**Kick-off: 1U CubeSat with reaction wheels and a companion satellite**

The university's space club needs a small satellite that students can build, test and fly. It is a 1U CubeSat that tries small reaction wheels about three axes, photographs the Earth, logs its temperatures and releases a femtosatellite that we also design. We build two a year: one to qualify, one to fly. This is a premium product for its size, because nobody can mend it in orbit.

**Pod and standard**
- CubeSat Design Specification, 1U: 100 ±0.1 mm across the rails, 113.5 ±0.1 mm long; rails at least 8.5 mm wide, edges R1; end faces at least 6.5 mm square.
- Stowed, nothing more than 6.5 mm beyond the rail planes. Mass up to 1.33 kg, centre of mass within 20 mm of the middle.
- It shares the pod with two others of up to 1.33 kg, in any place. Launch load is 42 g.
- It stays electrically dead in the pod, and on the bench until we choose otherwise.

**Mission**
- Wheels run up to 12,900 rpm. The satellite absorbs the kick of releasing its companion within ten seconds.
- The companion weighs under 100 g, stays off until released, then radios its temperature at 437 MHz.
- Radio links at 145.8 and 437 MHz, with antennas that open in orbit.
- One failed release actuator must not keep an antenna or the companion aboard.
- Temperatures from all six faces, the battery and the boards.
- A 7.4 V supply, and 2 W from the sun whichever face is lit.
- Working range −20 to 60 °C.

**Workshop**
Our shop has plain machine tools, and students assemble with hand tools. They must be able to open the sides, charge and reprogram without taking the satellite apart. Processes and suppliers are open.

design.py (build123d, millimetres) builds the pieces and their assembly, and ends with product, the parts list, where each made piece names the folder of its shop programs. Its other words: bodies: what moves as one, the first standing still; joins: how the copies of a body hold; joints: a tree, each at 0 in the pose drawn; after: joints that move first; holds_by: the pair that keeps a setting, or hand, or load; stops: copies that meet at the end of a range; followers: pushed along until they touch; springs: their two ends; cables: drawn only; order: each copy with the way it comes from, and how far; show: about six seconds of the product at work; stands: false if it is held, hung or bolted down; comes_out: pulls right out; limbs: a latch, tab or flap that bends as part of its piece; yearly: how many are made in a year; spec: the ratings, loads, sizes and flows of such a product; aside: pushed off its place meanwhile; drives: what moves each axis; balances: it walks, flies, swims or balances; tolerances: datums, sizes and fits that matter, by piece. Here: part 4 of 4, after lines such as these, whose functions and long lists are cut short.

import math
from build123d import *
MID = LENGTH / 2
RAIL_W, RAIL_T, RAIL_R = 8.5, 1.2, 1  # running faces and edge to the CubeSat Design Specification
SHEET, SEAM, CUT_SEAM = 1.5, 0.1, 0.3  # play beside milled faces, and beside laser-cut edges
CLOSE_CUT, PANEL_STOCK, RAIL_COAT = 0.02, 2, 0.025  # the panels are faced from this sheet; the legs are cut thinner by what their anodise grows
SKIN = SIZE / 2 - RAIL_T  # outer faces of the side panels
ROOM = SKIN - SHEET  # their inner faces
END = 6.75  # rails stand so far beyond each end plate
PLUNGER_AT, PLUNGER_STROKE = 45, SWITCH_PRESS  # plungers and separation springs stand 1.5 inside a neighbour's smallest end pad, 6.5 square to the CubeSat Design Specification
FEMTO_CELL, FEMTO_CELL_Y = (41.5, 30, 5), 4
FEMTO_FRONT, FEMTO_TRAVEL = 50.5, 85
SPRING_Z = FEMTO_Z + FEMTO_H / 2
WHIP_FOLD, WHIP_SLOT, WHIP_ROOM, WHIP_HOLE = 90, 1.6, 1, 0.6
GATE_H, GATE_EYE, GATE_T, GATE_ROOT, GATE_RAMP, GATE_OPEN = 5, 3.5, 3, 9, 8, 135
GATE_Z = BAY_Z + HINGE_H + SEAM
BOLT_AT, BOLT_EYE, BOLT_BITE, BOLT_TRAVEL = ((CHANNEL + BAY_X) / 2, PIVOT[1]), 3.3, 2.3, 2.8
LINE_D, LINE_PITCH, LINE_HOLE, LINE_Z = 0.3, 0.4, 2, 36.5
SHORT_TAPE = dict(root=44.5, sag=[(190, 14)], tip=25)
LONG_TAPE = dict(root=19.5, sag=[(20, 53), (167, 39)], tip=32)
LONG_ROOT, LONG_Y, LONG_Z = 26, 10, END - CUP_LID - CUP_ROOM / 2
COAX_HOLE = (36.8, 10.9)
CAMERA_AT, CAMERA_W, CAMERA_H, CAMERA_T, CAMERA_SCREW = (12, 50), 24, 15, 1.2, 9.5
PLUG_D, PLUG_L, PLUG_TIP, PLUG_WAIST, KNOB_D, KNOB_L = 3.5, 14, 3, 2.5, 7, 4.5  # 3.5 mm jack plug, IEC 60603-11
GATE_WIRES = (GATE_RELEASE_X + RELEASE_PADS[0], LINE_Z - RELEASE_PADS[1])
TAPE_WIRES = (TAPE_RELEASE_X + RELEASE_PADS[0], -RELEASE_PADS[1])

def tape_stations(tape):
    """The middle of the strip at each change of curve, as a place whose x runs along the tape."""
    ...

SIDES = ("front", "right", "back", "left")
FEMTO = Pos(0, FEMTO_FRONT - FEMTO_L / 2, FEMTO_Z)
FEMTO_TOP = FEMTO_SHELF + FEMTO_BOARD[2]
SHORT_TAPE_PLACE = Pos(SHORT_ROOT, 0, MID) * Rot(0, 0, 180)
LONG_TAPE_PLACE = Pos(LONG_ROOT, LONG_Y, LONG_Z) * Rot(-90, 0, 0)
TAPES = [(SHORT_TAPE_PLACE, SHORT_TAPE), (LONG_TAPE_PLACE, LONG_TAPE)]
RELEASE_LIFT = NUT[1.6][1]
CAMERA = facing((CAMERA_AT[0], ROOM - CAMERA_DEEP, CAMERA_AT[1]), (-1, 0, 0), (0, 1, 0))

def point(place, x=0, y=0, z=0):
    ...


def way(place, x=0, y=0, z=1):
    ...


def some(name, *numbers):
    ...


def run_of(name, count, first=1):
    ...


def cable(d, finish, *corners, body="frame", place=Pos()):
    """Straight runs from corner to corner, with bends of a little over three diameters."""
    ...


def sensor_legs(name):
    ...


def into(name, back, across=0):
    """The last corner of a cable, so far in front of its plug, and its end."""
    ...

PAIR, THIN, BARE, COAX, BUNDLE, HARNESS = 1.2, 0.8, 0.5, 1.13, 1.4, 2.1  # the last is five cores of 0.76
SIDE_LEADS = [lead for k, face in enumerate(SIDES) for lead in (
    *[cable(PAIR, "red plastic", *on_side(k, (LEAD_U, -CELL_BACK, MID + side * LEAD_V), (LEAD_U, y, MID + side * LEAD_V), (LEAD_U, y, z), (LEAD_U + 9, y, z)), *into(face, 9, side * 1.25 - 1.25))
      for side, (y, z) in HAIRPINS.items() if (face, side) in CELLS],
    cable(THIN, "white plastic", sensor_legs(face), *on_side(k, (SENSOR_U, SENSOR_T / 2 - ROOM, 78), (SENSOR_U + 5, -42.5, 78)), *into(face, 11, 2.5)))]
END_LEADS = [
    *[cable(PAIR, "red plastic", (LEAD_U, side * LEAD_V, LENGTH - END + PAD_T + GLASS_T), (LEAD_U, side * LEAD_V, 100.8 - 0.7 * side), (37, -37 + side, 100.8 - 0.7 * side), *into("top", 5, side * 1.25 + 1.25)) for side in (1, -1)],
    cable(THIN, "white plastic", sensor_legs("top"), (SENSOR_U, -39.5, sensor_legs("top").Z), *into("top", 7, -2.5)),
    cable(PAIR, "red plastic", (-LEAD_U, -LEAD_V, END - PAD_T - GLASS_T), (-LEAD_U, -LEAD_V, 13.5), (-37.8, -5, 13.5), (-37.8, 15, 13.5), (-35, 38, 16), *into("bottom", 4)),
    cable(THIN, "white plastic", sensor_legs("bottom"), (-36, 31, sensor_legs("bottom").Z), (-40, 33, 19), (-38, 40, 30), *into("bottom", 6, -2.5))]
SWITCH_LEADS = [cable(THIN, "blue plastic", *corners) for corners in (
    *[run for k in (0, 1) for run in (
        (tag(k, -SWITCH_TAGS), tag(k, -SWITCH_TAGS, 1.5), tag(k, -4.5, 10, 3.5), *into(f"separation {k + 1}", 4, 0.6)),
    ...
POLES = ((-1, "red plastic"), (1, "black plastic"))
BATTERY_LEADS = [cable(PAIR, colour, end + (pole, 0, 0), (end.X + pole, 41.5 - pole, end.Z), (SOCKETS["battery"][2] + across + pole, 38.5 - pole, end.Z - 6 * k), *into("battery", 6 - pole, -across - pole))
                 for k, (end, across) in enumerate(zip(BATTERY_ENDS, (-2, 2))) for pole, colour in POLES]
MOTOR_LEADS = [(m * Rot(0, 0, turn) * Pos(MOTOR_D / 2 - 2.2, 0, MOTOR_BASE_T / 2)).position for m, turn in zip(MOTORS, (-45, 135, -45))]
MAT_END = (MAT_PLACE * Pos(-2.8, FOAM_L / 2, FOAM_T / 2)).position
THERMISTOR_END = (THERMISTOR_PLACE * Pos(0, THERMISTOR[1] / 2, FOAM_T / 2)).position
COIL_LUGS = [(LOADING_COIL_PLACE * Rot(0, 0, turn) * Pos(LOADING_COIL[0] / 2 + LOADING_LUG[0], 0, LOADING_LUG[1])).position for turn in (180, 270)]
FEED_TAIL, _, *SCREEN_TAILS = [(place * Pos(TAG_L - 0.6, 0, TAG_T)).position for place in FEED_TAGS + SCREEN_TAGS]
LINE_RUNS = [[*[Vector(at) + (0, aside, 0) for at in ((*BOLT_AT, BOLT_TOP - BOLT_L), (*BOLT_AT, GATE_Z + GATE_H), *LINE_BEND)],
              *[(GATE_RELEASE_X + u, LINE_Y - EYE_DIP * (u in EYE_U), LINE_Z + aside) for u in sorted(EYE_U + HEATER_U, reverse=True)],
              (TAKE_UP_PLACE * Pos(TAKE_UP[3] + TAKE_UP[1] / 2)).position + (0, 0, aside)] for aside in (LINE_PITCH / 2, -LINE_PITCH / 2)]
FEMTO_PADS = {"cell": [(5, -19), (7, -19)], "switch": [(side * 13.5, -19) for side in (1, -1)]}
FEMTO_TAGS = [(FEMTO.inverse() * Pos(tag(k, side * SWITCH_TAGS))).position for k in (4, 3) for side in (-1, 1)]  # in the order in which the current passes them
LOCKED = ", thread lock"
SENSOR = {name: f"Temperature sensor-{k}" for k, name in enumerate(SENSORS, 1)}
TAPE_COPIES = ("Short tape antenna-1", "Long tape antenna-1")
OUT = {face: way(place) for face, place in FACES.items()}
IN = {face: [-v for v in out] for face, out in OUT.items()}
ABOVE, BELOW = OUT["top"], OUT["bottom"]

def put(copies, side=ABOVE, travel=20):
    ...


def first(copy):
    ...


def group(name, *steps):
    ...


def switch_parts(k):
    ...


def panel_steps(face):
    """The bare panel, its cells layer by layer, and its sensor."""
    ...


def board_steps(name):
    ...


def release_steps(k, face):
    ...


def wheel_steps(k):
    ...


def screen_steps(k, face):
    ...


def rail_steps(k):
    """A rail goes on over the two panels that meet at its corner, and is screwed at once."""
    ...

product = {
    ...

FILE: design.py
    # Supply rails
    #   SUN    4.4 V, 0.9 A: four pairs of solar cells through blocking diodes, and the back and bottom cells through their step-ups
    #   CHARGE 4.4 V, 0.9 A: SUN behind two transistors, which the safety pin and the first foot turn off, or 5 V from the charging socket; feeds the charger and the battery's heating mat
    #   REGN   4.8 V, 20 mA: the charger's own regulator, from CHARGE, which cold panels lift to 5.8 V; feeds the battery's thermistor and the mat's comparator
    #   BAT    7.4 V, 1.8 A: two lithium polymer cells in series, each with its self-resetting protection board, through the battery leads and a 5 A fuse
    #   SYS    6.2 to 8.4 V, 1.8 A: the charger's power path, from CHARGE first and from BAT for the rest; it stays up in sunlight when the battery is too cold to charge, flat or cut off
    #   VBUS   7.4 V, 1.8 A: SYS behind three transistors in series, one for the safety pin and one for each foot; any of them stops all drives
    #   +5V    0.5 A and +3V3 1.5 A: current-limited step-down converters; the computer switches +5V, and the watchdog turns +3V3 off and on again; the stacking connector carries the last three
    #   WHEELS 7.4 V, 1.5 A: VBUS behind an electronic fuse on the wheel board, which the computer switches and resets
    #   GYRO   3.3 V, 0.15 A: VBUS behind a linear regulator on the wheel board, which the watchdog's RESTART line turns off together with +3V3
    #   GND    bonded to the frame at the radio board's rods and at the two screen tags
    # Loads and inputs
    #   wheel motors, 0.7 A rated and 1.5 A peak a phase, a third of it from the rail: three MCT8316A on the wheel board, from WHEELS, by three-core leads on two 1 A contacts a phase; speed pulses return by the bus
    #   torquers, 0.1 A each: three bridges on the computer board, from +3V3; the magnetometer is on the radio board, on the bus's +3V3
    #   rate gyro and the wheel board's sensors: from GYRO, so the watchdog resets the gyro as it does the magnetometer
    #   heating mat, 0.3 A: from CHARGE, by a comparator and transistor on the power board, while the battery is under 5 C; it needs no computer
    #   heaters, 0.5 A each and one at a time: switches on the release boards, from +3V3, by the five-core leads from the computer board
    #   camera: +5V and a serial line from the computer board; exit switch, bay and frame sensors: inputs of the computer board
    #   panel sensors: one-wire line, by the panel leads to the power board; battery sensor: by its lead to the wheel board; battery thermistor: by its lead to the charger
    #   board sensors: on their own boards' one-wire lines, and the radio board's on the computer's, by the bus
    #   long tape: 437 MHz, a quarter wave; short tape: 145.8 MHz, through the loading coil at its root, tuned on a dummy cube; each by a 50 ohm coaxial lead from the radio board
    #   femtosatellite: its own 3.7 V cell, through its two microswitches in series, to the beacon and its whip
    # The cores of one solar cell, sensor, thermistor, heating mat, motor, camera or release board are drawn as one cable
    "cables": [
        *SIDE_LEADS,
        *END_LEADS,
        *BATTERY_LEADS,
        *SWITCH_LEADS,
        cable(THIN, "white plastic", sensor_legs("bay"), (sensor_legs("bay").X, -36, SPRING_Z), (38, -38, 30), *into("bay sensor", 5)),
        cable(THIN, "white plastic", sensor_legs("frame"), (sensor_legs("frame").X, -34, sensor_legs("frame").Z), (-38, -37, sensor_legs("frame").Z), *into("frame sensor", 5)),
        cable(THIN, "white plastic", sensor_legs("battery"), sensor_legs("battery") - (0, 0, 4), (-12, -32.5, 82), *into("battery sensor", 3)),
        cable(BUNDLE, "black plastic", MOTOR_LEADS[0], MOTOR_LEADS[0] + (0, 4.5, 0), *into("wheel x", 3.5)),
        cable(BUNDLE, "black plastic", MOTOR_LEADS[1], MOTOR_LEADS[1] - (3, 0.8, 0), *into("wheel y", 5)),
        cable(BUNDLE, "black plastic", MOTOR_LEADS[2], MOTOR_LEADS[2] + (3, -3, 0), *into("wheel z", 4)),
        cable(THIN, "white plastic", THERMISTOR_END, THERMISTOR_END + (0, 12, 0), (33, 33.3, THERMISTOR_END.Z), (32.5, 35, 75), (33.5, 36.7, 66), *into("battery heat", 3, 1.25)),
        cable(THIN, "red plastic", MAT_END, MAT_END + (0, 18, 0), (33.8, 35, MAT_END.Z), (32.5, 37, 75), (33.5, 39.3, 66), *into("battery heat", 3, -1.25)),
        cable(BUNDLE, "grey plastic", (CAMERA * Pos(0, 0, -CAMERA_T - 2)).position, (CAMERA_AT[0], 31.5, CAMERA_AT[1]), (21.5, 31.5, CAMERA_AT[1]), (29, 41.5, CAMERA_AT[1]), *into("camera", 9.5)),
        # The gate's lead lies in a loop over the radio board, so the back panel can be held 45 off while it is plugged in
        cable(HARNESS, "yellow plastic", (GATE_WIRES[0], SKIN + RELEASE_LIFT, GATE_WIRES[1]), *[(x, y, GATE_WIRES[1]) for x, y in ((GATE_WIRES[0], 40), (-18, 40), (-18, 26))],
              (-45, 26, 38.5), (-45, 40, 38.5), *into("gate release", 8)),
        cable(HARNESS, "yellow plastic", (*TAPE_WIRES, END - RELEASE_LIFT), (*TAPE_WIRES, 17), (-34.5, -22, 24), (-37.5, -36, 24), *into("tape release", 7.5)),
        cable(COAX, "black rubber", COIL_LUGS[0], (COIL_LUGS[0].X, 9.35, COIL_LUGS[0].Z), (COIL_LUGS[0].X, 9.35, 44), (-44, -8, 44), (-44, -8, 35), *into("short tape", 5)),
        cable(BARE, "tin", COIL_LUGS[1], (*tuple(FEED_TAIL)[:2], COIL_LUGS[1].Z), FEED_TAIL),
        cable(BARE, "tin", SCREEN_TAILS[0], SCREEN_TAILS[0] + (2, 0, 0), (COIL_LUGS[0].X, 9.35, MID - 3)),  # the braid
        cable(COAX, "black rubber", (*COAX_HOLE, LONG_Z), (*COAX_HOLE, 14), (40, -5, 24), *into("long tape", 5.7)),
        cable(BARE, "tin", SCREEN_TAILS[1], SCREEN_TAILS[1] + (0, 0, 1.5), (*COAX_HOLE, SCREEN_TAILS[1].Z + 2.5)),  # the braid
        *[cable(LINE_D, "white plastic", *run) for run in LINE_RUNS],  # no wires: the gate's polyethylene lines
        *[cable(THIN, colour, (x, FEMTO_CELL_Y - FEMTO_CELL[0] / 2, 6), (x, -26, 6), (x, -26, 12.6), (x, y, 12.6), (x, y, FEMTO_TOP), body="femtosat", place=FEMTO) for (x, y), (_, colour) in zip(FEMTO_PADS["cell"], POLES)],

        *[cable(THIN, "blue plastic", end, end + (0, 2.5, 0), (x, -24, 12.6), (x, y, 12.6), (x, y, FEMTO_TOP), body="femtosat", place=FEMTO) for end, (x, y) in zip(FEMTO_TAGS[::3], FEMTO_PADS["switch"])],
        cable(THIN, "blue plastic", FEMTO_TAGS[1], *[end + (0, 2.7, 0) for end in FEMTO_TAGS[1:3]], FEMTO_TAGS[2], body="femtosat", place=FEMTO),
    ],
    # Leads are threaded and plugged in as their pieces go on; the gate is tied on the loading pin, and the tapes last
    "order": [
        *panel_steps("bottom"),
        *release_steps(2, "bottom"),
        *screen_steps(2, "bottom"),
        put("Tie stud-1"), *[put(copy, BELOW) for copy in (*run_of("Tie stud nut" + LOCKED, 2), "Tie spring-1", f"Tie stud nut{LOCKED}-3")],
        put("Tape saddle-1", BELOW), put(run_of("Saddle screw", 2)),
        put(run_of("Plunger spring", 2), BELOW), put(run_of("Switch plunger", 2), BELOW), put(run_of("Switch foot", 2) + run_of("Spring foot", 2), BELOW),
        put(run_of("Foot screw" + LOCKED, 4)),
        *[step for k, face in ((1, "right"), (2, "left")) for step in (
            group(f"column {k}", first(f"Switch column-{k}"), put(f"Foot switch dowel-{k}", OUT[face])), put(f"@column {k}"), put(run_of("Column screw" + LOCKED, 2, 2 * k - 1)),
            put(some("Separation spring body" + LOCKED, k) + some("Separation spring pin", k)), put(switch_parts(k), OUT[face]), put(f"Foot switch screw{LOCKED}-{k}", OUT[face]))],
        put(run_of("Stack rod", 4), travel=120), put(run_of("Rod washer", 4), BELOW), put(run_of("Rod nut" + LOCKED, 4), BELOW),
        *[group(f"tape {k}", first(tape), put(f"Feed tag-{k}", way(TAPES[k - 1][0]))) for k, tape in enumerate(TAPE_COPIES, 1)],
        group("long antenna", first("Long tape holder-1"), *[put(copies, OUT["back"]) for copies in (some("Tape insert", 3, 4), "@tape 2", "Tape washer-2", some("Tape screw", 3, 4))],
              put("Tip sleeve-2", way(LONG_TAPE_PLACE * tape_stations(LONG_TAPE)[-1], 1, 0, 0), 30), put("Cassette lid-1")),
        put("@long antenna", BELOW), put(run_of("Long holder screw", 2)), put(run_of("End spacer", 4), travel=120),
        group("ejector", first("Bay-1"), put("Spring guide pin-1", OUT["front"]), put("Stop pin-1"), put("Latch bolt-1"), put("Bolt spring-1", BELOW), put("Bolt clip-1", OUT["back"]),
              put(SENSOR["bay"], OUT["right"]), put(switch_parts(3)), put(run_of("Switch screw" + LOCKED, 2)),
              put("Ejector spring-1", OUT["back"]), put("Pusher-1"), put("Bay lid-1"), put("Frame ring-1"), put(run_of("Bay screw" + LOCKED, 4))),
        put("@ejector", travel=120), put(run_of("Short spacer", 4), travel=100),
        group("radio", *board_steps("radio")),
        group("computer", *board_steps("computer"), put(run_of("Torque rod", 2)), put(run_of("Torque rod screw" + LOCKED, 4), BELOW), put("Torque coil-1", BELOW)),
        group("power", *board_steps("power")),
        *[step for k, name in enumerate(("radio", "computer", "power")) for step in (put(f"@{name}", travel=100), put(run_of("Board spacer", 4, 4 * k + 1), travel=100))],
        *[group(f"cell {k}", first(f"Battery cell-{k}"), put(f"Battery insulator-{k}", OUT["front"], 60)) for k in (1, 2)],
        group("wheels", *board_steps("wheel"), put(run_of("Wheel bracket", 2)), put(run_of("Bracket screw", 4)), put(run_of("Bracket nut" + LOCKED, 4), BELOW), *wheel_steps(1), *wheel_steps(2), *wheel_steps(3),
              *[put(copy, travel=30) for copy in ("Battery tray-1", "Battery pad-1", "@cell 1", "Battery thermistor-1", "Battery heating mat-1", "@cell 2", "Battery pad-2", "Battery cover-1")],
              put(run_of("Battery screw" + LOCKED, 4), BELOW, 25), put(SENSOR["battery"], OUT["left"], 5)),
        put("@wheels", travel=60), put(run_of("Rod washer", 4, 9), travel=60), put(run_of("Rod nut" + LOCKED, 4, 10), travel=60), put(run_of("Rod nut" + LOCKED, 4, 14), travel=60),
        group("upper ring", first("Frame ring-2"), *[put(run_of("Panel dowel", 2, 2 * k + 1), OUT[face]) for k, face in enumerate(SIDES)], put(SENSOR["frame"])),
        put("@upper ring", travel=40), put(run_of("End spacer", 4, 5), travel=40),
        group("top side", *panel_steps("top")),
        put("@top side"), put(run_of("Rod washer", 4, 5)), put(run_of("Rod nut" + LOCKED, 4, 5)), put(f"Rod nut{LOCKED}-9"),
        group("beacon cell", first("Femtosat cell-1"), put("Femtosat insulator-1", OUT["back"], 50)),
        group("beacon", first("Femtosat board-1"), put("Femtosat socket-1"), put("Whip antenna-1")),
        group("payload", first("Femtosat case-1"), put("Battery pad-3"), put("@beacon cell"), put(switch_parts(4)), put(switch_parts(5)), put(run_of("Switch screw" + LOCKED, 4, 3)),
              put("@beacon"), put(run_of("Femtosat board screw" + LOCKED, 4)), put("Femtosat lid-1"), put(run_of("Femtosat lid screw" + LOCKED, 4))),
        put("@payload", OUT["back"], 95),
        group("latch", first("Latch gate-1"), put("Gate pin-1")),
        {**put("@latch", OUT["back"]), "aside": dict.fromkeys(("Latch bolt-1", "Bolt clip-1"), [0, 0, -BOLT_TRAVEL])},  # the bolt is down until it is tied
        put("Gate spring-1"), put(f"Gate pivot{LOCKED}-1"),
        group("front side", *panel_steps("front")),
        group("right side", *panel_steps("right")),
        group("back side", *panel_steps("back"), *release_steps(1, "back"), put("Camera bracket-1", IN["back"]), put(run_of("Camera bracket screw" + LOCKED, 2), OUT["back"]),
              put("Camera-1", IN["back"]), put(run_of("Camera screw" + LOCKED, 2), IN["back"]), put("Safety socket-1", IN["back"]), put("Safety socket nut-1", OUT["back"]),
              put("Tie post screw-1", IN["back"]), *[put(copies, OUT["back"]) for copies in (run_of("Tie post", 2), f"Tie post nut{LOCKED}-1", "Take-up spring-1", "Anchor screw-1")], put(f"Tie post nut{LOCKED}-2", IN["back"]),
              put("Safety pin-1", OUT["back"])),  # before its lead is plugged in, so the satellite is never live on the bench
        group("short holder", first("Short tape holder-1"), put(some("Tape insert", 1, 2))),
        group("left side", *panel_steps("left"), put("@short holder", IN["left"]), put(run_of("Short holder screw", 2), OUT["left"]), put("@tape 1", OUT["left"]),
              *[put(copies) for copies in ("Tape washer-1", some("Tape screw", 1, 2))], *screen_steps(1, "left"), put("Loading coil-1"),
              put("Tip sleeve-1", way(SHORT_TAPE_PLACE * tape_stations(SHORT_TAPE)[-1], 1, 0, 0), 30)),
        put("@back side", OUT["back"], 30), put("@right side", OUT["right"], 30), *rail_steps(1), put("@front side", OUT["front"], 30), *rail_steps(4), put("@left side", OUT["left"], 30), *rail_steps(2), *rail_steps(3),
    ],
    "tolerances": {
        "Frame ring": {"datums": [[ROOM - 2, ROOM - 2, 0], [ROOM - 4, -ROOM, 1], [-ROOM, ROOM - 4, 1]], "features": [{"at": at, "place": CLOSE_CUT} for at in ([ROOM - 4, ROOM, 1], [ROOM, ROOM - 4, 1])]},
        **{f"{face.capitalize()} panel": {"datums": [[0, MID / 2, 0]], "features": [{"at": [0, MID / 2, SHEET], "place": CLOSE_CUT}]} for face in SIDES},
        **{name: {"datums": [[-hand * RAIL_W / 2, -RAIL_T, 0], [-hand * RAIL_T, -RAIL_W / 2, 0]], "features": [{"at": at, "place": CLOSE_CUT} for at in ([-hand * RAIL_W / 2, 0, 0], [0, -RAIL_W / 2, 0])]}
           for name, hand in (("Rail", 1), ("Mirrored rail", -1))},  # as anodised
    },
    "show": [
        {"move": {"short tape": 80, "long tape": 30, "switch plunger 1": PLUNGER_STROKE, "switch plunger 2": PLUNGER_STROKE, "separation spring 1": 0.9, "separation spring 2": 0.9, "safety pin": PLUG_L + 6}, "seconds": 0.8},
        {"move": {"switch plunger 1": 0, "switch plunger 2": 0, "separation spring 1": 0, "separation spring 2": 0}, "seconds": 0.3},
        {"move": {"short tape": 0, "long tape": 0}, "seconds": 1.1},
        {"move": {"wheel x": 720, "wheel y": -720, "wheel z": 1080}, "seconds": 1.2, "steady": True},
        {"move": {"bolt": BOLT_TRAVEL}, "seconds": 0.3},
        {"move": {"gate": GATE_OPEN}, "seconds": 0.6},
        {"move": {"femtosat": FEMTO_TRAVEL}, "seconds": 1.4, "steady": True},
        {"move": {"whip": WHIP_FOLD}, "seconds": 0.5},
    ],
    "spec": {"grams": 1200, "volts": 7.4, "watts": 2, "rpm": 12900, "celsius": [-20, 60], "hot": {"Battery heating mat-1": 45, **{copy: 205 for copy in run_of("Heater coil", 4)}},
             "loads": [{"on": "Latch gate-1", "newtons": 45, "way": OUT["back"], "at": point(Pos(0, FEMTO_FRONT, GATE_Z + GATE_H / 2))}]},  # the payload at 42 g, and its spring
}
